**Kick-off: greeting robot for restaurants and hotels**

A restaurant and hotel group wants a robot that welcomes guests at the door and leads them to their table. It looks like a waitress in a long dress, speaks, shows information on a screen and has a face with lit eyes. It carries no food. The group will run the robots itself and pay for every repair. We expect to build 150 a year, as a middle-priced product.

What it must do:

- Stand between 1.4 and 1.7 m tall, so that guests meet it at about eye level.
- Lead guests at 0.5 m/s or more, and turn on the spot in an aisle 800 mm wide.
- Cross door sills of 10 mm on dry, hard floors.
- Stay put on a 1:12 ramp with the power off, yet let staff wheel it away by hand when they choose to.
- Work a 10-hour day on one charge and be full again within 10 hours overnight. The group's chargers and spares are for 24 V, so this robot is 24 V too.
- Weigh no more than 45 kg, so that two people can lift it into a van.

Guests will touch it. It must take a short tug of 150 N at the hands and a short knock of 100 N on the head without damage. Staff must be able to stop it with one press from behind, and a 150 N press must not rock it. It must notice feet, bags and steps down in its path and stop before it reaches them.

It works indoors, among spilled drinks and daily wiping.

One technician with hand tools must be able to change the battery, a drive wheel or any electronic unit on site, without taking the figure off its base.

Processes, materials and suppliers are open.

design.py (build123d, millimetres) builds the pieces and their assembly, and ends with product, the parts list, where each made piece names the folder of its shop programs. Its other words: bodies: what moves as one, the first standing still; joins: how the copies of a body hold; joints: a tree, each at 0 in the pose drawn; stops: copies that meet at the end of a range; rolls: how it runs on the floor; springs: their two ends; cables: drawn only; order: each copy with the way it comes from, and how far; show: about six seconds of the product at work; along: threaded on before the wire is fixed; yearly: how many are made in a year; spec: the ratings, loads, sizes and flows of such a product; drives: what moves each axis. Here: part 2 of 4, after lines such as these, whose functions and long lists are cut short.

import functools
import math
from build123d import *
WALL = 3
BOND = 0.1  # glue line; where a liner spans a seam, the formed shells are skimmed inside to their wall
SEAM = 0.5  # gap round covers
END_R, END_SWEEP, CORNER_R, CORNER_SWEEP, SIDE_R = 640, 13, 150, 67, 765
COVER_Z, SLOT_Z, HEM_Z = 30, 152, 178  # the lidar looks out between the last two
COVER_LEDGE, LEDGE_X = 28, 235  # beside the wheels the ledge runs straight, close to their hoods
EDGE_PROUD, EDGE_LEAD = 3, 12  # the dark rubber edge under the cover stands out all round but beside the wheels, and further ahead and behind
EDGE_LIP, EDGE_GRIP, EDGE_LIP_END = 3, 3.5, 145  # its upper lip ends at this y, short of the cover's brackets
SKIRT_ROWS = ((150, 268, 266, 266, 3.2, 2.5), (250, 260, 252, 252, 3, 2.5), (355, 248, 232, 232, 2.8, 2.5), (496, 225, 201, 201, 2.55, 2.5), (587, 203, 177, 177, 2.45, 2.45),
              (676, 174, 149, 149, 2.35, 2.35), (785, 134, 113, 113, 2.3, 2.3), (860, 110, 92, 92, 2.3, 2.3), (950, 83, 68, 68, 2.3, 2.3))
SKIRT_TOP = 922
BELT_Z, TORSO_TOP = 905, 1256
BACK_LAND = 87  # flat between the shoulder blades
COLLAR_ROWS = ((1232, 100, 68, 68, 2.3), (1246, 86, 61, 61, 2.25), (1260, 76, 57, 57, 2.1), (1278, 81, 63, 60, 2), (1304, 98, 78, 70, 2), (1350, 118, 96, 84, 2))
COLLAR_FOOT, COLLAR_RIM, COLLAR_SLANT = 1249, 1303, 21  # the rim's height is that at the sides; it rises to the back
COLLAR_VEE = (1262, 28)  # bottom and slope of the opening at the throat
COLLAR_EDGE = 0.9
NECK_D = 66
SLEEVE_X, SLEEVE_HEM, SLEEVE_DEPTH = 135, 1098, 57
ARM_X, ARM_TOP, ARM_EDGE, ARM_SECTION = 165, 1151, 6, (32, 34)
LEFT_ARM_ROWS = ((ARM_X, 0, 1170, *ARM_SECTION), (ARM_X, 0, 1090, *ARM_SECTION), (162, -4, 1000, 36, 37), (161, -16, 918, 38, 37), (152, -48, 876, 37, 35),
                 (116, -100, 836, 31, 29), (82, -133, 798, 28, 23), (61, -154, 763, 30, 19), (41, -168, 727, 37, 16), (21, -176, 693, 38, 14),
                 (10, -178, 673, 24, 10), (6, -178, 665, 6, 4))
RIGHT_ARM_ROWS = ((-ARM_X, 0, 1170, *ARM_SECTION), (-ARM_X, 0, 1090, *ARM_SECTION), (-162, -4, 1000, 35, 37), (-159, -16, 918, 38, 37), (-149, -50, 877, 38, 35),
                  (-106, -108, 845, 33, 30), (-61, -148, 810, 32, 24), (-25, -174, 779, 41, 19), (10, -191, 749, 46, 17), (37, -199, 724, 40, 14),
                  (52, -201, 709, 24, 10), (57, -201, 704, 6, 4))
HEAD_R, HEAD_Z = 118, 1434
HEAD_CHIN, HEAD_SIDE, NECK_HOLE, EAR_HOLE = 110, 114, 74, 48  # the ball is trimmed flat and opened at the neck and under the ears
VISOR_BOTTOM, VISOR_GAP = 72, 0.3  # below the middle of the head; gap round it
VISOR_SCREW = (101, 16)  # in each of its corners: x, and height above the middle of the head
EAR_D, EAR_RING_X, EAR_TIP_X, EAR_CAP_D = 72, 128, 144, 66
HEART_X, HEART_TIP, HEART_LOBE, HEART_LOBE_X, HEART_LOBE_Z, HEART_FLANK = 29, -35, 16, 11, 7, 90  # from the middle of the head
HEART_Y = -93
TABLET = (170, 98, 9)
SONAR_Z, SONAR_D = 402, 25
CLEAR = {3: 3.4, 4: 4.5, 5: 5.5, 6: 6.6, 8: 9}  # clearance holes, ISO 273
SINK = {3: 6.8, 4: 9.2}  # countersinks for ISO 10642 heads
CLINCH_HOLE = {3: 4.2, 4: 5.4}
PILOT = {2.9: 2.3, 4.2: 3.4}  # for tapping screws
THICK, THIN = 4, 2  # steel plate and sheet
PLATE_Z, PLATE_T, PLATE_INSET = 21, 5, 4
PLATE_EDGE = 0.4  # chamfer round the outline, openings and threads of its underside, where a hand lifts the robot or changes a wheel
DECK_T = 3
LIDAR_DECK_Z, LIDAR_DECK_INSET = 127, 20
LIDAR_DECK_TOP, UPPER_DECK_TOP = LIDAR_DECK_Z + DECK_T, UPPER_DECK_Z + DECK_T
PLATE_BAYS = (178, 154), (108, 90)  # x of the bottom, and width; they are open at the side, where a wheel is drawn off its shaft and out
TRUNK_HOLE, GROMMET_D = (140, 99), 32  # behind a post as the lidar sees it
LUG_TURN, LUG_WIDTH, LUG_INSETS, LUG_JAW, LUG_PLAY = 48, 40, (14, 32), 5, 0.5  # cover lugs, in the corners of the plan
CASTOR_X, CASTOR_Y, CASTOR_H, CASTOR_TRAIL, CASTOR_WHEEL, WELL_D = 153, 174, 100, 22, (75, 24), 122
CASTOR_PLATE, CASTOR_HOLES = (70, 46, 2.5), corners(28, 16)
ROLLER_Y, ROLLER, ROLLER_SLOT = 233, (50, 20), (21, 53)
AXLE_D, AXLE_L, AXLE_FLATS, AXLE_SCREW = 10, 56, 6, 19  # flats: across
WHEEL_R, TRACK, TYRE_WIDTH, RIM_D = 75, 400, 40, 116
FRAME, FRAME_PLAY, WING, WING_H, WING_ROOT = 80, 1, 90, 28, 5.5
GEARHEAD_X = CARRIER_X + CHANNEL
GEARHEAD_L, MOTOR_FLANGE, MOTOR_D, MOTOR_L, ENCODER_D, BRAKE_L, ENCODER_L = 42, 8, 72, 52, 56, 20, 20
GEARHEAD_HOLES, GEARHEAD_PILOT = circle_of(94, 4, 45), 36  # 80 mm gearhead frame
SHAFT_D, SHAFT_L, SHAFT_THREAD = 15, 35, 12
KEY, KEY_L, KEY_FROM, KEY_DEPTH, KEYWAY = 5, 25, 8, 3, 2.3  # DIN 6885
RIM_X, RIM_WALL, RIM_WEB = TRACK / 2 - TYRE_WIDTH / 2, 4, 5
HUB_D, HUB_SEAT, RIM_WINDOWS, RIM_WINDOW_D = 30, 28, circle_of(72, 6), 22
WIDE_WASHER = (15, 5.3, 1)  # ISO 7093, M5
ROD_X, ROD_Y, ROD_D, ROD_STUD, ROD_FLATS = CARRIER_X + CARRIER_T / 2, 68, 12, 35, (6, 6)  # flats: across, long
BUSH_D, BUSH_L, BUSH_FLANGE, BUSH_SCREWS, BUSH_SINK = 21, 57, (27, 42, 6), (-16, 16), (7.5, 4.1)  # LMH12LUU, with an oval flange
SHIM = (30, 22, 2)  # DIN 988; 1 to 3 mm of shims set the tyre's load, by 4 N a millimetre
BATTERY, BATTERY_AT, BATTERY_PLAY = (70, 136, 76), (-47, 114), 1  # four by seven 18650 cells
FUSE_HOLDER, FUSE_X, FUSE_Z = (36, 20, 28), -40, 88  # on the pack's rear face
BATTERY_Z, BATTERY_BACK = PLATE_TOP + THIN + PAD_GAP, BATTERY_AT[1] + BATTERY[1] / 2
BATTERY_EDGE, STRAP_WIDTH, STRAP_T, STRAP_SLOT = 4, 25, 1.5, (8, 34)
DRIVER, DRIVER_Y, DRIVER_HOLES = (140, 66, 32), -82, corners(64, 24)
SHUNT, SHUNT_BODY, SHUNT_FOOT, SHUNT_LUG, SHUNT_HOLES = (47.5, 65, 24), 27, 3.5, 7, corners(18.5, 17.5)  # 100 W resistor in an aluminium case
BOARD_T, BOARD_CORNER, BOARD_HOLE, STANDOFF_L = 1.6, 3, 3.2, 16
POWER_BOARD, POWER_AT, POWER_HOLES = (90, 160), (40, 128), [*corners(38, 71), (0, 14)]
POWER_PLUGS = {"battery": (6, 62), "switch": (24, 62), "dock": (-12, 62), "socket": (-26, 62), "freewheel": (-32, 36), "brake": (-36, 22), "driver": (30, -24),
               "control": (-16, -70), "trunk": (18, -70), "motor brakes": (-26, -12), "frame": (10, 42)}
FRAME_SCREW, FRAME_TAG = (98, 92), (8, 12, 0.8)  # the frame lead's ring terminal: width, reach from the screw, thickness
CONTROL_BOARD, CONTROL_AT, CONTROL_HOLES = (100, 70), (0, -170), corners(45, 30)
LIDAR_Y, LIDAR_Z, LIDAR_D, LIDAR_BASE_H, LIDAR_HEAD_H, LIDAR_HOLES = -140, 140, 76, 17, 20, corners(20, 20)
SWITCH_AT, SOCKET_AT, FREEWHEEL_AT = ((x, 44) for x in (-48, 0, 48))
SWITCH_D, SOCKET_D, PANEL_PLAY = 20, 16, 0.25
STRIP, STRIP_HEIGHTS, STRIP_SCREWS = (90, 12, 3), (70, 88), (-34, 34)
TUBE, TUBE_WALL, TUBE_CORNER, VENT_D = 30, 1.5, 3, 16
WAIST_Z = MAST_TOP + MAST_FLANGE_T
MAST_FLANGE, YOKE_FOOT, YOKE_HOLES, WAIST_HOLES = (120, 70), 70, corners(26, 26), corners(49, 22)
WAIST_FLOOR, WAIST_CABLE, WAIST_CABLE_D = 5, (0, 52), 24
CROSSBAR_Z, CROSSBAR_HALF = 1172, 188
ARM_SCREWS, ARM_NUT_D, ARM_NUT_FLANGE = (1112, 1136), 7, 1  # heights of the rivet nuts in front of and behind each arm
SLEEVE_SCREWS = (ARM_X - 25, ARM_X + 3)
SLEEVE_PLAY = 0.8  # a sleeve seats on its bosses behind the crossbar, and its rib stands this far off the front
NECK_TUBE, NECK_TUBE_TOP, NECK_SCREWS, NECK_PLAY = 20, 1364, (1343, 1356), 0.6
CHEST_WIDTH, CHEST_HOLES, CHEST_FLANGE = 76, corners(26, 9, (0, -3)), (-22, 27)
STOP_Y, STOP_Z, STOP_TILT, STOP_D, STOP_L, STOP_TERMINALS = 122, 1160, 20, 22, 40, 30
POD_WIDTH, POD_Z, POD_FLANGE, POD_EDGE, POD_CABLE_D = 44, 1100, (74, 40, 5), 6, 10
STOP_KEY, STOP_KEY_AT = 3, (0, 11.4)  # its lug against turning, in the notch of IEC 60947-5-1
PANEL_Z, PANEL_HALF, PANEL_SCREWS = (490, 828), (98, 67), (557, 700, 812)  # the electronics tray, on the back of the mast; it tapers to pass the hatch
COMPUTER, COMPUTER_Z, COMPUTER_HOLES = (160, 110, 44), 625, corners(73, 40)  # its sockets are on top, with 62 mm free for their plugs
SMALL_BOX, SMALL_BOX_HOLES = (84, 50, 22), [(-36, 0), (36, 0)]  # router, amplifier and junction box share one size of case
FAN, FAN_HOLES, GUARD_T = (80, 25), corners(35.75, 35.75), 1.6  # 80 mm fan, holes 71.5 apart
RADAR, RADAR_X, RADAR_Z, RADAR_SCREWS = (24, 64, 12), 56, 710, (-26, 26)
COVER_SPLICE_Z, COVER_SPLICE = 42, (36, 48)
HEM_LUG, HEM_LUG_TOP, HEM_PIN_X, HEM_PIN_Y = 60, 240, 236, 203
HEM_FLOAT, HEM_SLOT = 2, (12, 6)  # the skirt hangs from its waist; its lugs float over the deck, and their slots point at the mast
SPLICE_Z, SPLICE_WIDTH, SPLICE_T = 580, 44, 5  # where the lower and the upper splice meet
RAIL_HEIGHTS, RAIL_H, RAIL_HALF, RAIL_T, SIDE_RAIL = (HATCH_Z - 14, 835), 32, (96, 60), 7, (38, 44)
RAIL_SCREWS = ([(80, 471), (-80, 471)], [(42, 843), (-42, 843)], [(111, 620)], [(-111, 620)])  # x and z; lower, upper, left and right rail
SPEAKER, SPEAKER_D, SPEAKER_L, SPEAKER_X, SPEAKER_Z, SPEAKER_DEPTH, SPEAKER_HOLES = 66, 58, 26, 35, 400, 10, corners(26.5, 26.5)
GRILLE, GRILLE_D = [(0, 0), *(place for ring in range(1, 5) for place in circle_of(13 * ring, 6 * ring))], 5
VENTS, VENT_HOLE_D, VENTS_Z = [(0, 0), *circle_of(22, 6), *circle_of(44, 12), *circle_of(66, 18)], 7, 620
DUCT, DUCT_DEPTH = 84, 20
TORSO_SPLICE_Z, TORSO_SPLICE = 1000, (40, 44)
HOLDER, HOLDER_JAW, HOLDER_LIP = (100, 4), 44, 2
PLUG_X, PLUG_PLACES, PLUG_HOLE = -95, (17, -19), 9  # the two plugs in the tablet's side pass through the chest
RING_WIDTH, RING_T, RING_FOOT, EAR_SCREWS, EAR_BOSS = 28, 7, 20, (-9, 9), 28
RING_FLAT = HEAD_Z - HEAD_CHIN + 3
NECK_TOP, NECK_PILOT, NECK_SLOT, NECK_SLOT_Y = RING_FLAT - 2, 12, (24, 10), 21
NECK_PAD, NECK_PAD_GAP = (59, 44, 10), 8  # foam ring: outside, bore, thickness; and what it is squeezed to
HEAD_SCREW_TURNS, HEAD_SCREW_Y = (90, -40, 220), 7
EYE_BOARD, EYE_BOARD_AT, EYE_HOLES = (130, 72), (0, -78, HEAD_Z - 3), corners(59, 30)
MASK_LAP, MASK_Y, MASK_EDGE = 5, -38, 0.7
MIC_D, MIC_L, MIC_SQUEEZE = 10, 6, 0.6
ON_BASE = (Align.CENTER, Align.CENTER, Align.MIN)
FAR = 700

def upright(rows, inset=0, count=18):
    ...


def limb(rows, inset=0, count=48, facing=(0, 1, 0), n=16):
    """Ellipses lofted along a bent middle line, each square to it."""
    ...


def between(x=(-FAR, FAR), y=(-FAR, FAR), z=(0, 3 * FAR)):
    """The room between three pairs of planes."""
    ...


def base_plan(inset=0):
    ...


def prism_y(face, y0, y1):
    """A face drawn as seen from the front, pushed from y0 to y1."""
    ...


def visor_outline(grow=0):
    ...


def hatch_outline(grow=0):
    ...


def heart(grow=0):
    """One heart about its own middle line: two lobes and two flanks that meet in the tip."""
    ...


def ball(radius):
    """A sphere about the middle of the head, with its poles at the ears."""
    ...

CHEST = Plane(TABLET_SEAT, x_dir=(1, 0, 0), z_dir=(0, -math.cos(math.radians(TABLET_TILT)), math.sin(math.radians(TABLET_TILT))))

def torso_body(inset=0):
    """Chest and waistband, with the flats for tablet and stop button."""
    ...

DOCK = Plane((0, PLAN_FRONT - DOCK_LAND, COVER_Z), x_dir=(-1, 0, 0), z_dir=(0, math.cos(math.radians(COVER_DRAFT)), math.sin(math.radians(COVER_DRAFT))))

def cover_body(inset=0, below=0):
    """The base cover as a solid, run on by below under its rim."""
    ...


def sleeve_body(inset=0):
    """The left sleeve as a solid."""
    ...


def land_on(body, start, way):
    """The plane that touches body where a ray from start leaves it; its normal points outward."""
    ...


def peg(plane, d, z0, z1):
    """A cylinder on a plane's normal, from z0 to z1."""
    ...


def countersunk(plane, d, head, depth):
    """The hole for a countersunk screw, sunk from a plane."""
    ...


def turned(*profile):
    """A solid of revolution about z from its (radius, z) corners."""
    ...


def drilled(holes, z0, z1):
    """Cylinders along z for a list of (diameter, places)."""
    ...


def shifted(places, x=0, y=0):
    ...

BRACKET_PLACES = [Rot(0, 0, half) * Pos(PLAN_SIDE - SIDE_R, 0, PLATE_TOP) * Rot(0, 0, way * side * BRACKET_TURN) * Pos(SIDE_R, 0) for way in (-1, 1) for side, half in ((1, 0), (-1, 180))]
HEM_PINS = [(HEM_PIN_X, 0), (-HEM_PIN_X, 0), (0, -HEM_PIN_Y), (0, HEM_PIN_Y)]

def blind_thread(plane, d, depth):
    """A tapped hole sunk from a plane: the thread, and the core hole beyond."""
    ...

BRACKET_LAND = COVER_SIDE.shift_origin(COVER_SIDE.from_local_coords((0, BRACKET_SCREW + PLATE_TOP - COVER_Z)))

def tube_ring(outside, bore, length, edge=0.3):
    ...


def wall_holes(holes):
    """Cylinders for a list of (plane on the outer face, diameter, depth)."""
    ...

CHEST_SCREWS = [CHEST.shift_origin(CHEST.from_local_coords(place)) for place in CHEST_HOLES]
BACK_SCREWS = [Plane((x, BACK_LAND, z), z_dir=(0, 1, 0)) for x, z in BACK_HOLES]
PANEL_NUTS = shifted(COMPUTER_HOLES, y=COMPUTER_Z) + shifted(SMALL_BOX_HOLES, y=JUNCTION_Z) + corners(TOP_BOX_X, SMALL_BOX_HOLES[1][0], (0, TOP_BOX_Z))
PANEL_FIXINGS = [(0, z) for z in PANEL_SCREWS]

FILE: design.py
def make_electronics_tray():
    side = list(zip(PANEL_HALF, PANEL_Z))
    with BuildPart() as tray:
        with BuildSketch() as outline:
            Polygon(*side, *((-x, z) for x, z in side[::-1]), align=None)
            fillet(outline.vertices(), 6)
        extrude(amount=THIN)
        add(drilled([(CLINCH_HOLE[4], PANEL_NUTS), (CLEAR[4], PANEL_FIXINGS), (PILOT[2.9], [(-RADAR_X, RADAR_Z + z) for z in RADAR_SCREWS])], 0, THIN), mode=Mode.SUBTRACT)
    return tray.part


# ---------------------------------------------------------------- base cover and skirt
FRONT, REAR = (-FAR, -BOND), (BOND, FAR)
DOCK_HOLES = [(DOCK.shift_origin(DOCK.from_local_coords(at)), d, WALL + 1) for d, places in (
    (SWITCH_D + PANEL_PLAY, (SWITCH_AT, FREEWHEEL_AT)), (SOCKET_D + PANEL_PLAY, (SOCKET_AT,)), (CLEAR[3], [(x, h) for h in STRIP_HEIGHTS for x in STRIP_SCREWS])) for at in places]
COVER_LANDS = [Plane(place * BRACKET_LAND.location) for place in BRACKET_PLACES]  # two in the front half, then two in the rear half


@functools.cache
def seam_lands():
    """Two screws in the front half of the base cover, then two in the rear half."""
    return [land_on(cover_body(), (0, way * COVER_SPLICE[1] / 4, COVER_SPLICE_Z + COVER_SPLICE[0] / 2), (side, 0, 0)) for way in (-1, 1) for side in (1, -1)]


def cover_opening():
    with BuildSketch() as opening:
        add(base_plan(COVER_LEDGE))
        Rectangle(2 * LEDGE_X, FAR, mode=Mode.INTERSECT)
        fillet([v for v in opening.vertices() if abs(v.X) > LEDGE_X - 0.01], 40)
    return opening.sketch


def cover_half(y, lands):
    """Each half draws off level once its four side screws are out, with the body in place."""
    with BuildPart() as cover:
        add(cover_body() & between(y=y))
        add(cover_body(WALL, below=5), mode=Mode.SUBTRACT)
        with BuildSketch(Plane.XY.offset(SLOT_Z)):
            add(cover_opening())
        extrude(amount=-2 * WALL, mode=Mode.SUBTRACT)
        add([countersunk(land, CLEAR[3], SINK[3], WALL + 1) for land in lands], mode=Mode.SUBTRACT)
    return cover.part


def make_front_cover():
    return cover_half((-FAR, -SEAM / 2), seam_lands()[:2] + COVER_LANDS[:2])


def make_rear_cover():
    with BuildPart() as cover:
        add(cover_half((SEAM / 2, FAR), seam_lands()[2:] + COVER_LANDS[2:]))
        add(wall_holes(DOCK_HOLES), mode=Mode.SUBTRACT)
    return cover.part


def make_cover_splice():
    """Lies behind a seam of the base cover, with an insert for each half."""
    lining = cover_body(WALL + BOND)
    with BuildPart() as splice:
        add(lining & between(x=(0, FAR), y=(-COVER_SPLICE[1] / 2, COVER_SPLICE[1] / 2), z=(COVER_SPLICE_Z, COVER_SPLICE_Z + COVER_SPLICE[0])))
        add(Pos(-6, 0, 0) * lining, mode=Mode.SUBTRACT)
        add([peg(land, 4, -12, 0) for land in seam_lands()[::2]], mode=Mode.SUBTRACT)
    return splice.part


def make_cover_lug():
    """Bonded under the cover's ledge; its fork slides onto the edge of the lidar deck. x runs outward from the corner's centre."""
    outer, inner = (CORNER_R - inset for inset in LUG_INSETS)
    top, jaw = SLOT_Z - WALL - LIDAR_DECK_TOP, -DECK_T - LUG_PLAY
    with BuildPart() as lug:
        with BuildSketch(Plane.XZ) as side:
            Polygon((inner, jaw - LUG_JAW), (outer, jaw - LUG_JAW), (outer, top), (inner, top), align=None)
            with Locations((CORNER_R - LIDAR_DECK_INSET + LUG_PLAY, 0)):
                Rectangle(LUG_WIDTH, -jaw, align=Align.MAX, mode=Mode.SUBTRACT)
            chamfer([v for v in side.vertices() if v.X < inner + 0.01 and jaw - 0.01 < v.Y < 0.01], 2)
        extrude(amount=LUG_WIDTH / 2, both=True)
    return lug.part


def skirt_body(inset=0):
    return upright(SKIRT_ROWS, inset)


def skirt_half(y):
    return (skirt_body() & between(y=y, z=(HEM_Z, SKIRT_TOP))) - skirt_body(WALL)


@functools.cache
def sonar_land():
    return land_on(skirt_body(), (0, 0, SONAR_Z), (0, -1, 0))


@functools.cache
def behind_wall(height, depth):
    """A plane along the middle of the skirt's rear wall, depth inside its face; its normal points inward."""
    middle = land_on(skirt_body(), (0, 0, height), (0, 1, 0))
    return Plane(middle.origin, x_dir=(1, 0, 0), z_dir=(0, -middle.z_dir.Y, -middle.z_dir.Z)).offset(depth)


SPEAKERS = [(SPEAKER_X, 0), (-SPEAKER_X, 0)]
SPEAKER_SCREWS = [place for speaker in SPEAKERS for place in shifted(SPEAKER_HOLES, *speaker)]


def speaker_plane():
    return behind_wall(SPEAKER_Z, SPEAKER_DEPTH)


def grille_holes():
    wall = behind_wall(SPEAKER_Z, 0)
    return [(Plane(wall.from_local_coords(place), z_dir=-wall.z_dir), GRILLE_D, SPEAKER_DEPTH) for speaker in SPEAKERS for place in shifted(GRILLE, *speaker)]


@functools.cache
def rail_lands(k):
    return [land_on(skirt_body(), (x, 0, z), (0, 1, 0)) for x, z in RAIL_SCREWS[k]]


def hatch_lands():
    return [land for k in range(len(RAIL_SCREWS)) for land in rail_lands(k)]


def fan_plane():
    """The inner face of the duct behind the hatch's vents."""
    return behind_wall(VENTS_Z, DUCT_DEPTH)


def make_skirt_front():
    with BuildPart() as skirt:
        add(skirt_half(FRONT))
        add(peg(sonar_land(), SOCKET_D + PANEL_PLAY, -2 * WALL, 1), mode=Mode.SUBTRACT)
    return skirt.part


def make_skirt_rear():
    with BuildPart() as skirt:
        add(skirt_half(REAR))
        add(prism_y(hatch_outline(), 0, FAR), mode=Mode.SUBTRACT)
        add(wall_holes(grille_holes()), mode=Mode.SUBTRACT)
    return skirt.part


def make_hatch():
    with BuildPart() as hatch:
        add(skirt_body() & prism_y(hatch_outline(-SEAM), 0, FAR))
        add(skirt_body(WALL), mode=Mode.SUBTRACT)
        add([peg(land, CLEAR[4], -WALL - 1, 1) for land in hatch_lands()], mode=Mode.SUBTRACT)
        add([fan_plane() * vent for vent in drilled([(VENT_HOLE_D, VENTS)], -DUCT_DEPTH - 1, 0)], mode=Mode.SUBTRACT)
    return hatch.part


def skirt_liner(thickness, **room):
    """A patch that is bonded to the inside of the skirt."""
    return (skirt_body(WALL + BOND) & between(**room)) - skirt_body(WALL + BOND + thickness)


def hem_lug(pin, turn, **room):
    """Floats over the upper deck; a pin in its slot keeps the hem centred."""
    foot = UPPER_DECK_TOP + HEM_FLOAT
    with BuildPart() as lug:
        add(skirt_body(WALL + BOND) & between(z=(foot, HEM_LUG_TOP), **room))
        add(skirt_body(2 * WALL + 1) & between(z=(foot + 8, FAR)), mode=Mode.SUBTRACT)
        with BuildSketch(Plane.XY.offset(foot)):
            with Locations(pin):
                SlotOverall(*HEM_SLOT, rotation=turn)
        extrude(amount=9, mode=Mode.SUBTRACT)
        chamfer(lug.faces().sort_by(Axis.Z)[0].inner_wires()[0].edges(), 1.5)
    return lug.part


def make_side_lug():
    return hem_lug(HEM_PINS[0], 0, x=(HEM_PIN_X - HEM_SLOT[0], FAR), y=(-HEM_LUG / 2, HEM_LUG / 2))


def make_end_lug():
    return hem_lug(HEM_PINS[2], 90, x=(-HEM_LUG / 2, HEM_LUG / 2), y=(-FAR, HEM_SLOT[0] - HEM_PIN_Y))


def seam_splice(bottom, top):
    """With the side lug and the waist plate, the two splices back a seam of the skirt over its whole length."""
    with BuildPart() as splice:
        add(skirt_liner(SPLICE_T, x=(0, FAR), y=(-SPLICE_WIDTH / 2, SPLICE_WIDTH / 2), z=(bottom + SEAM, top - SEAM)))
    return splice.part


def make_skirt_splice():
    return seam_splice(HEM_LUG_TOP, SPLICE_Z)


def make_upper_splice():
    return seam_splice(SPLICE_Z, WAIST_Z)


def hatch_rail(k):
    """Half behind the skirt, half behind the hatch, with two inserts."""
    with BuildPart() as rail:
        add(skirt_liner(RAIL_T, x=(-RAIL_HALF[k], RAIL_HALF[k]), y=(0, FAR), z=(RAIL_HEIGHTS[k], RAIL_HEIGHTS[k] + RAIL_H)))
        add([peg(land, 5, -15, 0) for land in rail_lands(k)], mode=Mode.SUBTRACT)
    return rail.part


def make_lower_rail():
    return hatch_rail(0)


def make_upper_rail():
    return hatch_rail(1)


def side_rail_plane(side):
    """At the screw of the left (side 1) or right rail, with x level."""
    land, = rail_lands(2 if side > 0 else 3)
    return Plane(land.origin, x_dir=land.z_dir.cross(Vector(0, 0, 1)), z_dir=land.z_dir)


def side_rail(side):
    """Holds the middle of a long side of the hatch flush."""
    with BuildPart() as rail:
        with BuildSketch():
            with Locations((side * SIDE_RAIL[0] / 4, 0)):
                RectangleRounded(*SIDE_RAIL, 4)
        extrude(amount=-2 * WALL - RAIL_T)
        add(side_rail_plane(side).location.inverse() * skirt_body(WALL + 1.5 * BOND), mode=Mode.INTERSECT)
        Hole(2.5)
    return rail.part


def make_left_rail():
    return side_rail(1)


def make_right_rail():
    return side_rail(-1)


def make_fan_duct():
    """Bonded into the hatch, so that the fan comes out with it; it lies as the fan does, under z = 0."""
    with BuildPart() as duct:
        with BuildSketch():
            RectangleRounded(DUCT, DUCT, 6)
            Circle(FAN[0] / 2 - 2, mode=Mode.SUBTRACT)
        extrude(amount=-DUCT_DEPTH)
        add(fan_plane().location.inverse() * skirt_body(WALL + BOND), mode=Mode.INTERSECT)
        add(drilled([(PILOT[4.2], FAN_HOLES)], -DUCT_DEPTH, 0), mode=Mode.SUBTRACT)
    return duct.part


def make_speaker_baffle():
    """A thin pad that is bonded behind the grilles and gives the speakers a flat seat; it lies as they do, under z = 0."""
    with BuildPart() as baffle:
        with BuildSketch():
            RectangleRounded(2 * SPEAKER_X + SPEAKER, SPEAKER, 8)
        extrude(amount=-SPEAKER_DEPTH)
        add(speaker_plane().location.inverse() * skirt_body(WALL + 1.5 * BOND), mode=Mode.INTERSECT)
        add(drilled([(SPEAKER_D, SPEAKERS), (4, SPEAKER_SCREWS)], -SPEAKER_DEPTH, 0), mode=Mode.SUBTRACT)
    return baffle.part


def make_waist_plate():
    """Closes the top of the skirt and hangs it on the mast's flange."""
    with BuildPart() as plate:
        add(skirt_body(WALL + BOND) & between(z=(WAIST_Z, SKIRT_TOP - 1)))
        add(skirt_body(2 * WALL + 1) & between(z=(WAIST_Z + WAIST_FLOOR, SKIRT_TOP)), mode=Mode.SUBTRACT)
        with BuildSketch(Plane.XY.offset(WAIST_Z)):
            RectangleRounded(YOKE_FOOT + 1, YOKE_FOOT + 1, 6)
        extrude(amount=WAIST_FLOOR, mode=Mode.SUBTRACT)
        add(drilled([(CLEAR[5], WAIST_HOLES), (WAIST_CABLE_D, [WAIST_CABLE])], WAIST_Z, SKIRT_TOP), mode=Mode.SUBTRACT)
    return plate.part


# ---------------------------------------------------------------- torso and arms
NOTCH = TUBE + 2 * SEAM  # for the crossbar, half in each shell
STOP_LAND = Plane((0, STOP_Y, STOP_Z), x_dir=(-1, 0, 0), z_dir=(0, math.sin(math.radians(STOP_TILT)), math.cos(math.radians(STOP_TILT))))
BACK = Plane((0, BACK_LAND, 0), x_dir=(-1, 0, 0), z_dir=(0, 1, 0))  # seen from behind; its y is the height
STOP_LEAD = BACK.intersect(Axis(STOP_LAND.offset(-STOP_TERMINALS).origin, STOP_LAND.y_dir))  # where the button's lead passes the shell


def notch_outline(inset=0):
    with BuildSketch(Plane.YZ) as outline:
        with Locations((0, CROSSBAR_Z)):
            RectangleRounded(NOTCH - 2 * inset, NOTCH - 2 * inset, TUBE_CORNER + SEAM)
    return outline.sketch


def torso_half(y):
    notch = extrude(notch_outline(), FAR, both=True, mode=Mode.PRIVATE)
    return (torso_body() & between(y=y, z=(BELT_Z, TORSO_TOP))) - (torso_body(WALL) & between(y=(y[0] - 5, y[1] + 5))) - notch


def chest_holes():
    leads = [land_on(torso_body(), CHEST.from_local_coords((PLUG_X, s, -60)), CHEST.z_dir) for s in PLUG_PLACES]
    return [(plane, CLEAR[4], WALL + 1) for plane in CHEST_SCREWS] + [(Plane(land.origin + CHEST.z_dir * 3, z_dir=CHEST.z_dir), PLUG_HOLE, 5 * WALL) for land in leads]


@functools.cache
def splice_lands():
    return [land_on(torso_body(), (0, TORSO_SPLICE[1] / 4, TORSO_SPLICE_Z + TORSO_SPLICE[0] / 2), (side, 0, 0)) for side in (1, -1)]


def back_holes():
    return [(BACK.shift_origin(STOP_LEAD), POD_CABLE_D, WALL + 1), *((plane, CLEAR[4], WALL + 1) for plane in BACK_SCREWS)]


def make_torso_front():
    with BuildPart() as torso:
        add(torso_half(FRONT))
        add(wall_holes(chest_holes()), mode=Mode.SUBTRACT)
    return torso.part


def make_torso_rear():
    with BuildPart() as torso:
        add(torso_half(REAR))
        add(wall_holes(back_holes()), mode=Mode.SUBTRACT)
        add([countersunk(land, CLEAR[3], SINK[3], WALL + 1) for land in splice_lands()], mode=Mode.SUBTRACT)
    return torso.part


def pod_body(inset=0):
    half = POD_WIDTH / 2 - inset
    with BuildPart() as body:
        add(between(x=(-half, half), y=(BACK_LAND, FAR), z=(POD_Z + inset, HEAD_Z)))
        split(bisect_by=STOP_LAND.offset(-inset), keep=Keep.BOTTOM)
        split(bisect_by=Plane(STOP_LAND.from_local_coords((0, -half)), z_dir=STOP_LAND.y_dir))
        fillet([edge for edge in body.edges() if edge.center().Y > BACK_LAND + 1], POD_EDGE - inset)
    return body.part


def make_stop_pod():
    """Holds the stop button; the two screws of the back bracket pass through its flange and the shell."""
    width, height, thickness = POD_FLANGE
    with BuildPart() as pod:
        with BuildSketch(BACK):
            with Locations((0, POD_Z + height / 2)):
                RectangleRounded(width, height, POD_EDGE)
        extrude(amount=thickness)
        add(pod_body())
        add(pod_body(WALL), mode=Mode.SUBTRACT)
        add([STOP_LAND * hole for hole in drilled([(STOP_D + PANEL_PLAY, [(0, 0)]), (STOP_KEY + PANEL_PLAY, [STOP_KEY_AT])], -WALL, 0)], mode=Mode.SUBTRACT)
        add([peg(plane, CLEAR[4], 0, thickness) for plane in BACK_SCREWS], mode=Mode.SUBTRACT)
    return pod.part


@functools.cache
def make_left_splice():
    """Bonded into the front shell; the rear shell is screwed to it."""
    with BuildPart() as splice:
        add(torso_body(WALL + 2 * BOND) & between(x=(0, FAR), y=(-TORSO_SPLICE[1] / 2, TORSO_SPLICE[1] / 2), z=(TORSO_SPLICE_Z, TORSO_SPLICE_Z + TORSO_SPLICE[0])))
        add(Pos(-6, 0, 0) * torso_body(WALL + BOND), mode=Mode.SUBTRACT)
        add(peg(splice_lands()[0], 4, -12, 0), mode=Mode.SUBTRACT)
    return splice.part


def make_right_splice():
    with BuildPart() as splice:
        add(mirror(make_left_splice(), about=Plane.YZ, mode=Mode.PRIVATE))
    return splice.part


JAW_SCREW = Plane((0, -TABLET[1] / 2, HOLDER[1] + TABLET[2] / 2), z_dir=(0, -1, 0))

def make_tablet_holder():
    """The tablet slides in from the side under two lips, and a set screw in the lower jaw clamps it."""
    half, top = TABLET[1] / 2, HOLDER[1] + TABLET[2] + 0.3
    with BuildPart() as holder:
        with BuildSketch():
            RectangleRounded(HOLDER[0], TABLET[1] - 8, 6)
        extrude(amount=HOLDER[1])
        with BuildSketch(Plane.YZ):
            with Locations((-2.5, 0)):
                Rectangle(TABLET[1] + 13, top + HOLDER_LIP, align=(Align.CENTER, Align.MIN))
            with Locations((-0.2, HOLDER[1])):
                Rectangle(2 * half + 0.4, top - HOLDER[1], align=(Align.CENTER, Align.MIN), mode=Mode.SUBTRACT)
                Rectangle(2 * (half - HOLDER_LIP), top, align=(Align.CENTER, Align.MIN), mode=Mode.SUBTRACT)
        extrude(amount=HOLDER_JAW / 2, both=True)
        add([countersunk(Plane((x, y, HOLDER[1])), CLEAR[4], SINK[4], HOLDER[1]) for x, y in CHEST_HOLES], mode=Mode.SUBTRACT)
        add(peg(JAW_SCREW, 5, 0, 10), mode=Mode.SUBTRACT)
    return holder.part


def arm_body(rows, inset=0):
    with BuildPart() as body:
        add(limb(rows, inset) & between(z=(0, ARM_TOP - inset)))
        fillet(body.edges().group_by(Axis.Z)[-1], ARM_EDGE - inset)
    return body.part


def right_arm_body(inset=0):
    return arm_body(RIGHT_ARM_ROWS, inset)


def left_arm_body(inset=0):
    """The right hand lies in a dish on the back of the left."""
    return arm_body(LEFT_ARM_ROWS, inset) - limb(RIGHT_ARM_ROWS, -inset - BOND)


def arm_holes(side):
    return [(Plane((side * ARM_X, way * ARM_SECTION[1], z), z_dir=(0, way, 0)), ARM_NUT_D, WALL + 1) for way in (-1, 1) for z in ARM_SCREWS]


def arm(body, side):
    with BuildPart() as hollow:
        add(body())
        add(body(WALL), mode=Mode.SUBTRACT)
        add(wall_holes(arm_holes(side)), mode=Mode.SUBTRACT)
    return hollow.part


def make_left_arm():
    return arm(left_arm_body, 1)


def make_right_arm():
    return arm(right_arm_body, -1)


SLEEVE_LANDS = [Plane((x, TUBE / 2, CROSSBAR_Z), z_dir=(0, 1, 0)) for x in SLEEVE_SCREWS]


@functools.cache
def make_left_sleeve():
    """A cup that slides over the shoulder from the side and forks the crossbar."""
    with BuildPart() as room:
        add(sleeve_body(WALL))
        add([peg(land, 14, 0, 60) for land in SLEEVE_LANDS], mode=Mode.SUBTRACT)
        add(between(x=(ARM_X - 8, ARM_X + 8), y=(-FAR, -TUBE / 2 - SLEEVE_PLAY), z=(CROSSBAR_Z - 3, CROSSBAR_Z + 3)), mode=Mode.SUBTRACT)
    with BuildPart() as sleeve:
        add(sleeve_body())
        add(room.part, mode=Mode.SUBTRACT)
        half_width, half_depth = ARM_SECTION
        with BuildSketch(Plane.XY.offset(SLEEVE_HEM - 1)):
            with Locations((ARM_X, 0)):
                Ellipse(half_width + 1, half_depth + 1)
                Rectangle(ARM_X, 2 * (half_depth + 1), align=(Align.MAX, Align.CENTER))
        extrude(amount=WALL + 2, mode=Mode.SUBTRACT)
        add(torso_body(-SEAM), mode=Mode.SUBTRACT)
        add([peg(land, CLEAR[4], -1, 60) + peg(land, 9, WALL, 60) for land in SLEEVE_LANDS], mode=Mode.SUBTRACT)
    return sleeve.part


def make_right_sleeve():
    with BuildPart() as sleeve:
        add(mirror(make_left_sleeve(), about=Plane.YZ, mode=Mode.PRIVATE))
    return sleeve.part


# ---------------------------------------------------------------- collar and head
def collar_body(inset=0):
    return upright(COLLAR_ROWS, inset, 14)


def make_collar():
    slant, (vee_z, vee_slope) = math.radians(COLLAR_SLANT), COLLAR_VEE
    with BuildSketch() as vee:
        Polygon((0, vee_z), *((x, vee_z + abs(x) * math.tan(math.radians(vee_slope))) for x in (150, -150)), align=None)
    with BuildPart() as collar:
        add(collar_body() & between(z=(COLLAR_FOOT, 3 * FAR)))
        split(bisect_by=Plane((0, 0, COLLAR_RIM), z_dir=(0, -math.sin(slant), math.cos(slant))), keep=Keep.BOTTOM)
        add(collar_body(WALL), mode=Mode.SUBTRACT)
        add(prism_y(vee.sketch, -FAR, 0), mode=Mode.SUBTRACT)
        add(torso_body(-BOND), mode=Mode.SUBTRACT)
        rim = [face for face in collar.faces().filter_by(GeomType.PLANE) if face.normal_at().Z > 0.5]
        fillet([edge for face in rim for edge in face.edges() if edge.length > 15], COLLAR_EDGE)
    return collar.part


def make_neck():
    """A tube on a floor that closes the collar. A square pilot centres it on the neck tube, and the head's ring presses it onto the torso through a foam pad."""
    bore, ledge, ledge_r = NECK_D / 2 - WALL, RING_FLAT - NECK_PAD_GAP, NECK_PAD[1] / 2
    with BuildPart() as neck:
        add(collar_body(WALL + BOND) & between(z=(TORSO_TOP + BOND, TORSO_TOP + WALL)))
        with BuildSketch(Plane.XZ):
            Polygon((bore, TORSO_TOP + 1), (NECK_D / 2, TORSO_TOP + 1), (NECK_D / 2, NECK_TOP), (bore, NECK_TOP), (bore, ledge), (ledge_r, ledge), (ledge_r, ledge - THIN),
                    (bore, ledge - THIN - 1.5 * (bore - ledge_r)), align=None)
        revolve(axis=Axis.Z)
        with BuildSketch(Plane.XY.offset(TORSO_TOP + WALL)):
            RectangleRounded(NECK_TUBE + 2 * WALL, NECK_TUBE + 2 * WALL, WALL)
        extrude(amount=NECK_PILOT - WALL)
        with BuildSketch(Plane.XY.offset(TORSO_TOP)):
            Rectangle(NECK_TUBE + NECK_PLAY, NECK_TUBE + NECK_PLAY)
            with Locations((0, NECK_SLOT_Y)):
                SlotOverall(*NECK_SLOT)
        extrude(amount=NECK_PILOT, mode=Mode.SUBTRACT)
        chamfer([edge for wire in neck.faces().sort_by(Axis.Z)[0].inner_wires() for edge in wire.edges()], 0.8)
    return neck.part


def make_neck_pad():
    return tube_ring(*NECK_PAD, 0)


VISOR_SCREWS = [Plane(Vector(0, 0, HEAD_Z) + way, z_dir=way) for way in
                (Vector(side * VISOR_SCREW[0], -math.sqrt(HEAD_R ** 2 - math.hypot(*VISOR_SCREW) ** 2), VISOR_SCREW[1]) for side in (1, -1))]
HEAD_SCREWS = [Plane(Vector(0, 0, HEAD_Z) + way * HEAD_R, z_dir=way) for way in
               (Vector(math.sqrt(HEAD_R ** 2 - HEAD_SCREW_Y ** 2), HEAD_SCREW_Y, 0).rotate(Axis.Y, -turn) / HEAD_R for turn in HEAD_SCREW_TURNS)]
EARS = [Plane((side * (HEAD_SIDE + SEAM / 2), 0, HEAD_Z), x_dir=(0, 0, 1), z_dir=(side, 0, 0)) for side in (1, -1)]
EAR_SEAT = EAR_RING_X - HEAD_SIDE - SEAM / 2 - 1.5  # floor of the recess for the cap
EYE_PLANE = Plane(EYE_BOARD_AT, x_dir=(1, 0, 0), z_dir=(0, -1, 0))


HEAD_OPENINGS = [(Plane((0, 0, HEAD_Z - HEAD_CHIN), z_dir=(0, 0, -1)), NECK_HOLE, WALL), *((ear.offset(-SEAM / 2), EAR_HOLE, WALL) for ear in EARS)]


def head_half(y):
    return (ball(HEAD_R) & between(x=(-HEAD_SIDE, HEAD_SIDE), y=y, z=(HEAD_Z - HEAD_CHIN, 3 * FAR))) - ball(HEAD_R - WALL) - wall_holes(HEAD_OPENINGS)


def make_face_shell():
    with BuildPart() as shell:
        add(head_half(FRONT))
        add(prism_y(visor_outline(), -FAR, 0), mode=Mode.SUBTRACT)
    return shell.part


def make_head_rear():
    with BuildPart() as shell:
        add(head_half(REAR))
        add([countersunk(land, CLEAR[3], SINK[3], WALL + 1) for land in HEAD_SCREWS], mode=Mode.SUBTRACT)
    return shell.part


def make_visor():
    with BuildPart() as visor:
        add(ball(HEAD_R) & prism_y(visor_outline(-VISOR_GAP), -FAR, 0))
        add(ball(HEAD_R - WALL), mode=Mode.SUBTRACT)
        add([peg(land, CLEAR[3], -WALL - 1, 1) for land in VISOR_SCREWS], mode=Mode.SUBTRACT)
    return visor.part


def make_head_ring():
    """Lies behind the seam of the head: it carries both shells and the ears, and sits on the neck tube."""
    outer = HEAD_R - WALL - BOND
    ear_back = RING_T + WALL
    with BuildPart() as ring:
        add(ball(outer) & between(y=(-RING_WIDTH / 2, RING_WIDTH / 2), z=(RING_FLAT, 3 * FAR)))
        with BuildSketch(Plane((0, 0, HEAD_Z), x_dir=(1, 0, 0), z_dir=(0, -1, 0))):
            Circle(outer - RING_T)
            with Locations((0, RING_FLAT - HEAD_Z)):
                Rectangle(2 * HEAD_R, 2 * RING_FOOT, mode=Mode.SUBTRACT)
                Rectangle(NECK_TUBE + 16, 2 * (NECK_TUBE_TOP + 5 - RING_FLAT), mode=Mode.SUBTRACT)
        extrude(amount=RING_WIDTH, both=True, mode=Mode.SUBTRACT)
        for ear in EARS:
            with BuildSketch(ear):
                Circle(EAR_BOSS / 2 - 0.5)
            extrude(amount=-ear_back)
            add([ear * hole for hole in drilled([(CLEAR[4], [(z, 0) for z in EAR_SCREWS]), (4, [(0, 0)])], -ear_back, 2)], mode=Mode.SUBTRACT)
            add(peg(ear, EAR_BOSS + 4, 0, 2), mode=Mode.SUBTRACT)
        with BuildSketch(Plane.XY.offset(RING_FLAT)):
            Rectangle(NECK_TUBE + NECK_PLAY, NECK_TUBE + NECK_PLAY)
        extrude(amount=NECK_TUBE_TOP - RING_FLAT, mode=Mode.SUBTRACT)
        add([peg(Plane((0, 0, z), z_dir=(0, 1, 0)), CLEAR[4], 0, RING_WIDTH) for z in NECK_SCREWS], mode=Mode.SUBTRACT)
        add([peg(land, 4, -WALL - RING_T - 2, 0) for land in HEAD_SCREWS], mode=Mode.SUBTRACT)
    return ring.part


def heart_places(grow=0):
    return [Pos(side * HEART_X, HEAD_Z) * heart(grow) for side in (1, -1)]


def make_eye_mask():
    """Backs the visor's opening as its rebate, and shuts out all light but that of the two hearts."""
    outer, board_y = HEAD_R - WALL - BOND, EYE_BOARD_AT[1]
    with BuildPart() as mask:
        opening = visor_outline(MASK_LAP).bounding_box()
        add(ball(outer) & between(y=(-FAR, MASK_Y), z=(opening.min.Y, opening.max.Y)))
        add(ball(outer - 2) & between(y=(HEART_Y + WALL, FAR)), mode=Mode.SUBTRACT)
        add([ball(outer - 1) & post for post in (EYE_PLANE * post for post in drilled([(7, EYE_HOLES)], 0, HEAD_R))])
        add([prism_y(shape, -FAR, board_y) for shape in heart_places()], mode=Mode.SUBTRACT)
        add([prism_y(shape, HEART_Y, board_y) for shape in heart_places(1.5)], mode=Mode.SUBTRACT)
        add([EYE_PLANE * hole for hole in drilled([(PILOT[2.9], EYE_HOLES)], 0, 9.5)], mode=Mode.SUBTRACT)
        fillet(mask.faces().sort_by(SortBy.AREA)[-1].edges(), MASK_EDGE)
        add([peg(land, 9, -WALL - RING_T, -WALL - 1) for land in VISOR_SCREWS])
        add([peg(land, 4, -WALL - RING_T, 0) for land in VISOR_SCREWS], mode=Mode.SUBTRACT)
    return mask.part


def make_heart():
    with BuildPart() as diffuser:
        with BuildSketch():
            add(heart(1))
        extrude(amount=WALL)
    return diffuser.part


def make_ear():
    """Holds a microphone; two screws draw it to the head's ring from inside."""
    height = EAR_RING_X - HEAD_SIDE - SEAM / 2
    with BuildPart() as ear:
        Cylinder(EAR_D / 2, height, align=ON_BASE)
        fillet(ear.edges().sort_by(Axis.Z)[-1], 1.2)
        add(drilled([(EAR_CAP_D + 0.6, [(0, 0)])], EAR_SEAT, height), mode=Mode.SUBTRACT)
        with BuildSketch(Plane.XY.offset(WALL)):
            Circle(EAR_D / 2 - 6)
            Circle(EAR_BOSS / 2 + 1, mode=Mode.SUBTRACT)
        extrude(amount=height, mode=Mode.SUBTRACT)
        add(drilled([(5, [(z, 0) for z in EAR_SCREWS]), (4, [(0, 0)])], 0, height), mode=Mode.SUBTRACT)
        add(drilled([(MIC_D, [(0, 0)])], EAR_SEAT - MIC_L, height), mode=Mode.SUBTRACT)
    return ear.part


def make_ear_cap():
    rise = EAR_TIP_X - EAR_RING_X
    with BuildPart() as cap:
        with BuildSketch(Plane.XZ):
            with BuildLine():
                ThreePointArc((EAR_CAP_D / 2, 1.5), (EAR_CAP_D / 4, 1.5 + 0.8 * rise), (2, 1.5 + rise))
                Polyline((2, 1.5 + rise), (2, rise), (MIC_D / 2 - 1, 0), (EAR_CAP_D / 2, 0), (EAR_CAP_D / 2, 1.5))
            make_face()
        revolve(axis=Axis.Z)
    return cap.part


# ---------------------------------------------------------------- circuit boards, bare
def bare_board(size, holes):
    with BuildPart() as board:
        with BuildSketch():
            RectangleRounded(*size, BOARD_CORNER)
        extrude(amount=BOARD_T)
        add(drilled([(BOARD_HOLE, holes)], 0, BOARD_T), mode=Mode.SUBTRACT)
    return board.part


def make_power_board():
    return bare_board(POWER_BOARD, [*POWER_HOLES, POWER_PLUGS["frame"]])  # the frame terminal's screw passes the board


def make_control_board():
    return bare_board(CONTROL_BOARD, CONTROL_HOLES)


def make_eye_board():
    return bare_board(EYE_BOARD, EYE_HOLES)


# ---------------------------------------------------------------- standard parts
def hexagon(across_flats, z0, z1):
    with BuildPart() as prism:
        with BuildSketch(Plane.XY.offset(z0)):
            RegularPolygon(across_flats / 2, 6, major_radius=False)
        extrude(amount=z1 - z0)
    return prism.part


def screw(d, length, head, key):
    """head: the outline above the shank, as (radius, z); key: size of its hexagon socket."""
    top = head[-1][1]
    with BuildPart() as part:
        add(turned((0, -length), (0.38 * d, -length), (d / 2, 0.12 * d - length), *head, (0, top)))
        add(hexagon(key, top - 0.35 * d, top), mode=Mode.SUBTRACT)
    return part.part


def cap_screw(d, length):
    r, key = {4: (3.5, 3), 5: (4.25, 4), 6: (5, 5), 8: (6.5, 6)}[d]
    return screw(d, length, ((d / 2, 0), (r, 0), (r, 0.9 * d), (0.9 * r, d)), key)


def button_screw(d, length):
    r, key = {3: (2.85, 2), 4: (3.8, 2.5), 5: (4.75, 3), 6: (5.25, 4)}[d]
    return screw(d, length, ((d / 2, 0), (r, 0), (r, 0.08 * d), (0.9 * r, 0.22 * d), (0.45 * r + 0.3, 0.55 * d)), key)


def flat_screw(d, length):
    return screw(d, length, ((d / 2, -0.62 * d), (1.12 * d, 0)), {3: 2, 4: 2.5}[d])


def set_screw(d, length):
    return screw(d, length, ((d / 2, 0),), d / 2)


def tapping_screw(d, length):
    with BuildPart() as part:
        add(turned((0, -length), (0.1 * d, -length), (d / 2, 0.8 * d - length), (d / 2, 0), (0.95 * d, 0), (0.95 * d, 0.48 * d), (0.62 * d, 0.83 * d), (0, 0.83 * d)))
        with Locations((0, 0, 0.83 * d)):
            Box(d, 0.2 * d, 0.7 * d, mode=Mode.SUBTRACT)
            Box(0.2 * d, d, 0.7 * d, mode=Mode.SUBTRACT)
    return part.part


def nut(d, across_flats, height, collar=0):
    r = across_flats / 2
    with BuildPart() as part:
        add(hexagon(across_flats, 0, height))
        add(turned((d / 2, 0), (r, 0), (1.2 * r, 0.15 * r), (1.2 * r, height - 0.15 * r), (r, height), (d / 2, height)), mode=Mode.INTERSECT)
        if collar:
            add(turned((d / 2, height), (0.94 * r, height), (0.8 * r, height + collar), (d / 2, height + collar)))
    return part.part


def revolved(*profile):
    with BuildPart() as part:
        add(turned(*profile))
    return part.part


def insert(d, length):
    return revolved((d / 2, 0), (d / 2 + 0.5, 0), (d / 2 + 0.5, -length), (d / 2, -length))


def make_clinch_nut():
    return revolved((2, -0.9), (2.7, -0.9), (2.7, 0), (3.95, 0), (3.95, 2), (2, 2))


def make_rivet_nut():
    return revolved((2.5, -11), (ARM_NUT_D / 2, -11), (ARM_NUT_D / 2, 0), (5, 0), (5, ARM_NUT_FLANGE), (2.5, ARM_NUT_FLANGE))


def make_washer():
    return tube_ring(*WIDE_WASHER, 0)


def make_standoff():
    return tube_ring(CLINCH_HOLE[3], 3, STANDOFF_L, 0)


def make_hem_pin():
    return revolved((0, 0), (2.5, 0), (2.5, 15.4), (1.9, 16), (0, 16))


def make_key():
    with BuildPart() as key:
        with BuildSketch(Plane.YZ.offset(SHAFT_D / 2 - KEY_DEPTH)):
            with Locations((0, KEY_FROM + KEY_L / 2)):
                SlotOverall(KEY_L, KEY, rotation=90)
        extrude(amount=KEY)
    return key.part


def make_ball_bushing():
    across, outside, thickness = BUSH_FLANGE
    with BuildPart() as bushing:
        with BuildSketch():
            Circle(outside / 2)
            Rectangle(across, outside, mode=Mode.INTERSECT)
        extrude(amount=thickness)
        Cylinder(BUSH_D / 2, BUSH_L, align=ON_BASE)
        chamfer(bushing.edges().sort_by(Axis.Z)[-1], 0.3)
        Hole(ROD_D / 2 + 0.03)
        with Locations(*(Plane((0, y, 0), z_dir=(0, 0, -1)) for y in BUSH_SCREWS)):
            CounterBoreHole(CLEAR[4] / 2, BUSH_SINK[0] / 2, BUSH_SINK[1])
    return bushing.part


def make_spring_shim():
    return tube_ring(*SHIM, 0)


def make_frame_terminal():
    width, reach, thickness = FRAME_TAG
    with BuildPart() as terminal:
        with BuildSketch():
            SlotCenterPoint((0, reach / 2), (0, 0), width)
            Circle(CLEAR[4] / 2, mode=Mode.SUBTRACT)
        extrude(amount=thickness)
        with Locations((0, reach, 0)):
            Box(5, 8, 5, align=ON_BASE)
    return terminal.part


def make_grommet():
    r = GROMMET_D / 2
    return revolved((r - 3.5, -2), (r + 2, -2), (r + 2, 0), (r, 0), (r, DECK_T), (r + 2, DECK_T), (r + 2, DECK_T + 2), (r - 3.5, DECK_T + 2))


# ---------------------------------------------------------------- bought units, from outside
MOTOR_BACK = -GEARHEAD_L - MOTOR_FLANGE - MOTOR_L
GLANDS = ((MOTOR_BACK + 14, MOTOR_D), (MOTOR_BACK - BRAKE_L / 2, ENCODER_D), (MOTOR_BACK - BRAKE_L - ENCODER_L / 2, ENCODER_D))  # phases, brake, encoder


def make_gearmotor():
    """Gearhead, brushless motor, and brake and encoder under one cap; the face of the gearhead is at z = 0."""
    end = MOTOR_BACK - BRAKE_L - ENCODER_L
    with BuildPart() as motor:
        with BuildSketch():
            RectangleRounded(FRAME, FRAME, 6)
        extrude(amount=-GEARHEAD_L - MOTOR_FLANGE)
        add(turned((0, 3), (GEARHEAD_PILOT / 2 - 0.02, 3), (GEARHEAD_PILOT / 2 - 0.02, -1), (MOTOR_D / 2, -1), (MOTOR_D / 2, MOTOR_BACK + 2), (MOTOR_D / 2 - 2, MOTOR_BACK),
                   (ENCODER_D / 2, MOTOR_BACK), (ENCODER_D / 2, end + 2), (ENCODER_D / 2 - 2, end), (0, end)))
        for z, d in GLANDS:
            add(peg(Plane((0, 0, z), z_dir=(-1, 0, 0)), 11, 0, d / 2 + 4))  # cable glands
        add(drilled([(CLEAR[5], GEARHEAD_HOLES)], -GEARHEAD_L - MOTOR_FLANGE, 0), mode=Mode.SUBTRACT)
        add(turned((0, 3), (SHAFT_D / 2 + 0.05, 3), (SHAFT_D / 2 + 0.05, -18), (11.1, -18), (11.1, -24.1), (0, -24.1)), mode=Mode.SUBTRACT)
    return motor.part


def make_gearmotor_shaft():
    with BuildPart() as shaft:
        add(turned((0, -24), (11, -24), (11, -18.1), (SHAFT_D / 2 - 0.01, -18.1), (SHAFT_D / 2 - 0.01, SHAFT_L - 0.5), (SHAFT_D / 2 - 0.5, SHAFT_L), (0, SHAFT_L)))
        add([make_key(), blind_thread(Plane.XY.offset(SHAFT_L), 5, SHAFT_THREAD)], mode=Mode.SUBTRACT)
    return shaft.part


def make_rim():
    """The drive wheel's keyed centre. Its screw draws the floor of its bore onto the end of the gearhead's shaft."""
    floor = GEARHEAD_X + SHAFT_L - RIM_X
    nose, face, inner = floor - HUB_SEAT, floor + RIM_WEB, RIM_D / 2 - RIM_WALL
    with BuildPart() as rim:
        with BuildSketch(Plane.XZ) as section:
            Polygon((SHAFT_D / 2, nose), (HUB_D / 2, nose), (HUB_D / 2, floor), (inner, floor), (inner, 0), (RIM_D / 2, 0), (RIM_D / 2, TYRE_WIDTH), (inner, TYRE_WIDTH), (inner, face),
                    (CLEAR[5] / 2, face), (CLEAR[5] / 2, floor), (SHAFT_D / 2, floor), align=None)
            chamfer(section.vertices().group_by(Axis.Y)[0], 0.5)
        revolve(axis=Axis.Z)
        with Locations((0, 0, nose)):
            Box(SHAFT_D / 2 + KEYWAY, KEY, HUB_SEAT - 1, align=(Align.MIN, Align.CENTER, Align.MIN), mode=Mode.SUBTRACT)
        add(drilled([(RIM_WINDOW_D, RIM_WINDOWS)], floor, face), mode=Mode.SUBTRACT)
    return rim.part


def make_tyre():
    with BuildPart() as tyre:
        with BuildSketch(Plane.XZ) as section:
            with Locations((RIM_D / 2, 0)):
                Rectangle(WHEEL_R - RIM_D / 2, TYRE_WIDTH, align=(Align.MIN, Align.MIN))
            fillet(section.vertices().group_by(Axis.X)[-1], 7)
            with Locations((WHEEL_R, 13), (WHEEL_R, TYRE_WIDTH - 13)):
                Rectangle(4, 2.5, mode=Mode.SUBTRACT)
        revolve(axis=Axis.Z)
    return tyre.part


RACE_Z = CASTOR_H - 8


def make_castor_plate():
    with BuildPart() as plate:
        with BuildSketch(Plane.XY.offset(CASTOR_H)):
            RectangleRounded(*CASTOR_PLATE[:2], 5)
            with Locations(*CASTOR_HOLES):
                Circle(CLEAR[5] / 2, mode=Mode.SUBTRACT)
        extrude(amount=-CASTOR_PLATE[2])
        add(turned((0, CASTOR_H), (20, CASTOR_H), (20, RACE_Z + 0.05), (5, RACE_Z + 0.05), (5, RACE_Z - 4.05), (8, RACE_Z - 4.05), (8, RACE_Z - 6), (0, RACE_Z - 6)))
    return plate.part


def make_castor_fork():
    height = CASTOR_WHEEL[0] / 2
    axle, inside = Plane((0, CASTOR_TRAIL, height), z_dir=(1, 0, 0)), CASTOR_WHEEL[1] / 2 + 0.5
    with BuildPart() as fork:
        with BuildSketch(Plane.YZ.offset(inside), Plane.YZ.offset(-inside - 2.5)):
            Polygon((-13, RACE_Z), (-13, RACE_Z - 8), (CASTOR_TRAIL - 7, height - 7), (CASTOR_TRAIL + 8, height - 7), (CASTOR_TRAIL + 8, height + 7), (13, RACE_Z), align=None)
        extrude(amount=2.5)
        add(turned((5.05, RACE_Z), (21, RACE_Z), (21, RACE_Z - 4), (5.05, RACE_Z - 4)))
        add(peg(axle, 6, -inside - 4, inside + 4))
    return fork.part


def make_castor_wheel():
    with BuildPart() as wheel:
        Cylinder(CASTOR_WHEEL[0] / 2, CASTOR_WHEEL[1])
        fillet(wheel.edges().filter_by(GeomType.CIRCLE), 7)
        Hole(3.05)
    return wheel.part


def make_roller():
    diameter, hub = ROLLER
    with BuildPart() as roller:
        Cylinder(diameter / 2, hub - 2)
        fillet(roller.edges().filter_by(GeomType.CIRCLE), 4)
        Cylinder(AXLE_D, hub)
        Hole(AXLE_D / 2 + 0.05)
    return roller.part


def make_battery():
    with BuildPart() as pack:
        Box(*BATTERY, align=ON_BASE)
        fillet(pack.edges(), BATTERY_EDGE)
    return pack.part


def make_battery_strap():
    """A loop that is drawn tight round the pack and the web between two slots of the base plate; z = 0 is the plate's underside."""
    with BuildSketch() as held:
        Rectangle(BATTERY[0], BATTERY_Z + BATTERY[2] - PLATE_Z, align=(Align.CENTER, Align.MIN))
        fillet(held.vertices().group_by(Axis.Y)[-1], BATTERY_EDGE)
        chamfer(held.vertices().group_by(Axis.Y)[0], PLATE_EDGE)
    with BuildPart() as strap:
        with BuildSketch(Plane.XZ):
            add(held.sketch)
            offset(amount=STRAP_T)
            add(held.sketch, mode=Mode.SUBTRACT)
        extrude(amount=STRAP_WIDTH / 2, both=True)
    return strap.part


def make_brake_resistor():
    width, length, height = SHUNT
    with BuildPart() as resistor:
        Box(width, length, SHUNT_FOOT, align=ON_BASE)
        Box(SHUNT_BODY, length, height, align=ON_BASE)
        with Locations((0, 0, height / 2)):
            Cylinder(2, length + 2 * SHUNT_LUG, rotation=(90, 0, 0))
        add(drilled([(CLEAR[4], SHUNT_HOLES)], 0, SHUNT_FOOT), mode=Mode.SUBTRACT)
    return resistor.part


def make_safety_edge():
    """A soft switching bumper round the front or the rear of the base plate, as far as its openings beside the wheels; z = 0 is the plate's underside."""
    with BuildPart() as edge:
        with BuildSketch(Plane((0, -EDGE_LEAD, -EDGE_LIP))):
            add(base_plan(-EDGE_PROUD))
        extrude(amount=PLATE_T + 2 * EDGE_LIP)
        fillet(edge.edges().filter_by(GeomType.CIRCLE), 4)
        for inset, bottom, height in ((PLATE_INSET, 0, PLATE_T), (PLATE_INSET + EDGE_GRIP, -EDGE_LIP, PLATE_T + 2 * EDGE_LIP)):
            with BuildSketch(Plane.XY.offset(bottom)):
                add(base_plan(inset))
            extrude(amount=height, mode=Mode.SUBTRACT)
        with BuildSketch(Plane.XY.offset(PLATE_T)):
            add(base_plan(WALL))
            Rectangle(FAR, 2 * EDGE_LIP_END, mode=Mode.INTERSECT)
        extrude(amount=EDGE_LIP, mode=Mode.SUBTRACT)
        split(bisect_by=Plane.XZ.offset(PLATE_BAYS[0][1] / 2 + 4))  # clear of the opening's rounded corner
    return edge.part


def cased_unit(size, holes, ear, d, fins=0):
    """A case on a flange that stands out by ear at both ends; fins are grooves in its lid."""
    length, width, height = size
    with BuildPart() as unit:
        with BuildSketch():
            RectangleRounded(length, width, 3)
        extrude(amount=THIN)
        with BuildSketch():
            RectangleRounded(length - 2 * ear, width, 3)
        extrude(amount=height)
        if fins:
            with Locations((0, 0, height)), GridLocations(8, 0, fins, 1):
                Box(4, width, 12, mode=Mode.SUBTRACT)
        add(drilled([(d, holes)], 0, THIN), mode=Mode.SUBTRACT)
    return unit.part


def make_motor_driver():
    return cased_unit(DRIVER, DRIVER_HOLES, 12, CLEAR[4], 3)


def make_computer():
    return cased_unit(COMPUTER, COMPUTER_HOLES, 14, CLEAR[4], 15)


def make_small_box():
    return cased_unit(SMALL_BOX, SMALL_BOX_HOLES, 12, CLEAR[4])


def make_presence_sensor():
    return cased_unit((RADAR[1], RADAR[0], RADAR[2]), [(x, 0) for x in RADAR_SCREWS], 12, CLEAR[3])


def make_lidar_base():
    with BuildPart() as base:
        add(turned((0, 0), (LIDAR_D / 2, 0), (LIDAR_D / 2, LIDAR_BASE_H), (10, LIDAR_BASE_H), (10, LIDAR_BASE_H + 5), (13, LIDAR_BASE_H + 5), (13, LIDAR_BASE_H + 8), (0, LIDAR_BASE_H + 8)))
        add(drilled([(3, LIDAR_HOLES)], 0, 6), mode=Mode.SUBTRACT)
    return base.part


def make_lidar_head():
    with BuildPart() as head:
        Cylinder(LIDAR_D / 2 - 2, LIDAR_HEAD_H, align=ON_BASE)
        fillet(head.edges().sort_by(Axis.Z)[-1], 4)
        add(turned((0, 0), (10.05, 0), (10.05, 4.85), (13.05, 4.85), (13.05, 7.95), (0, 7.95)), mode=Mode.SUBTRACT)
        add([peg(Plane((x, 0, LIDAR_HEAD_H / 2), z_dir=(0, -1, 0)), 9, 30, LIDAR_D) for x in (-11, 11)], mode=Mode.SUBTRACT)  # laser and receiver
    return head.part


def make_fan():
    side, height = FAN
    with BuildPart() as fan:
        with BuildSketch():
            RectangleRounded(side, side, 4)
            Circle(side / 2 - 2, mode=Mode.SUBTRACT)
        extrude(amount=height)
        Cylinder(17, height, align=ON_BASE)
        with Locations((0, 0, height - 2)), PolarLocations(0, 2, 45, 180):
            Box(side, 4, 2, align=ON_BASE)
        with Locations((0, 0, height / 2 - 2)), PolarLocations(25.5, 7):
            Box(20, 18, 1.5, rotation=(40, 0, 0))
        add(drilled([(CLEAR[4], FAN_HOLES)], 0, height), mode=Mode.SUBTRACT)
    return fan.part


def make_fan_guard():
    with BuildPart() as guard:
        with BuildSketch():
            for r in (38, 30, 22, 14):
                Circle(r)
                Circle(r - GUARD_T, mode=Mode.SUBTRACT)
            with PolarLocations(0, 2, 45, 180):
                Rectangle(2 * math.hypot(*FAN_HOLES[0]), GUARD_T)
            with Locations(*FAN_HOLES):
                Circle(4)
                Circle(CLEAR[4] / 2, mode=Mode.SUBTRACT)
        extrude(amount=GUARD_T)
    return guard.part


def make_speaker():
    with BuildPart() as speaker:
        with BuildSketch():
            RectangleRounded(SPEAKER, SPEAKER, 8)
        extrude(amount=2.5)
        add(turned((0, 0), (29, 0), (29, 4), (16, 14), (18, 14), (18, SPEAKER_L), (0, SPEAKER_L)))
        add(turned((0, 0), (26, 0), (8, 10), (0, 8)), mode=Mode.SUBTRACT)
        add(drilled([(CLEAR[3], SPEAKER_HOLES)], 0, 2.5), mode=Mode.SUBTRACT)
    return speaker.part


FITTING_L = 24  # how far the panel fittings reach in


def panel_fitting(d, *front):
    """A threaded barrel behind the panel's face at z = 0; front is the outline of what shows."""
    return revolved((0, -FITTING_L), (d / 2 - 1.5, -FITTING_L), (d / 2 - 1.5, -16), (d / 2, -16), (d / 2, 0), *front)


def make_power_switch():
    with BuildPart() as switch:
        add(panel_fitting(SWITCH_D, (11.5, 0), (11.5, 2), (0, 2)))
        with Locations(Pos(0, 0, 2) * Rot(10, 0, 0)):
            Cylinder(8.5, 4)
    return switch.part


def make_freewheel_switch():
    """A lock barrel, with its key out."""
    with BuildPart() as switch:
        add(panel_fitting(SWITCH_D, (11.5, 0), (11.5, 1), (9.5, 3), (6.5, 3), (6.5, 2), (0, 2)))
        Box(2, 8, 16, mode=Mode.SUBTRACT)
    return switch.part


def make_charge_socket():
    return panel_fitting(SOCKET_D, (9.5, 0), (9.5, 2), (8, 2), (8, 7), (6.3, 7), (6.3, -3), (0, -3))


def make_fuse_holder():
    with BuildPart() as holder:
        Box(*FUSE_HOLDER, align=(Align.CENTER, Align.MIN, Align.CENTER))
        fillet(holder.edges().filter_by(Axis.Y), 4)
    return holder.part


def make_sonar():
    return panel_fitting(SOCKET_D, (SONAR_D / 2, 0), (SONAR_D / 2, 1.5), (SONAR_D / 2 - 2.5, 3), (7.5, 3), (7.5, 2.2), (0, 2.2))


def make_floor_sensor():
    return panel_fitting(SOCKET_D, (10, 0), (10, 3), (6.5, 3), (6.5, 2.5), (0, 2.5))
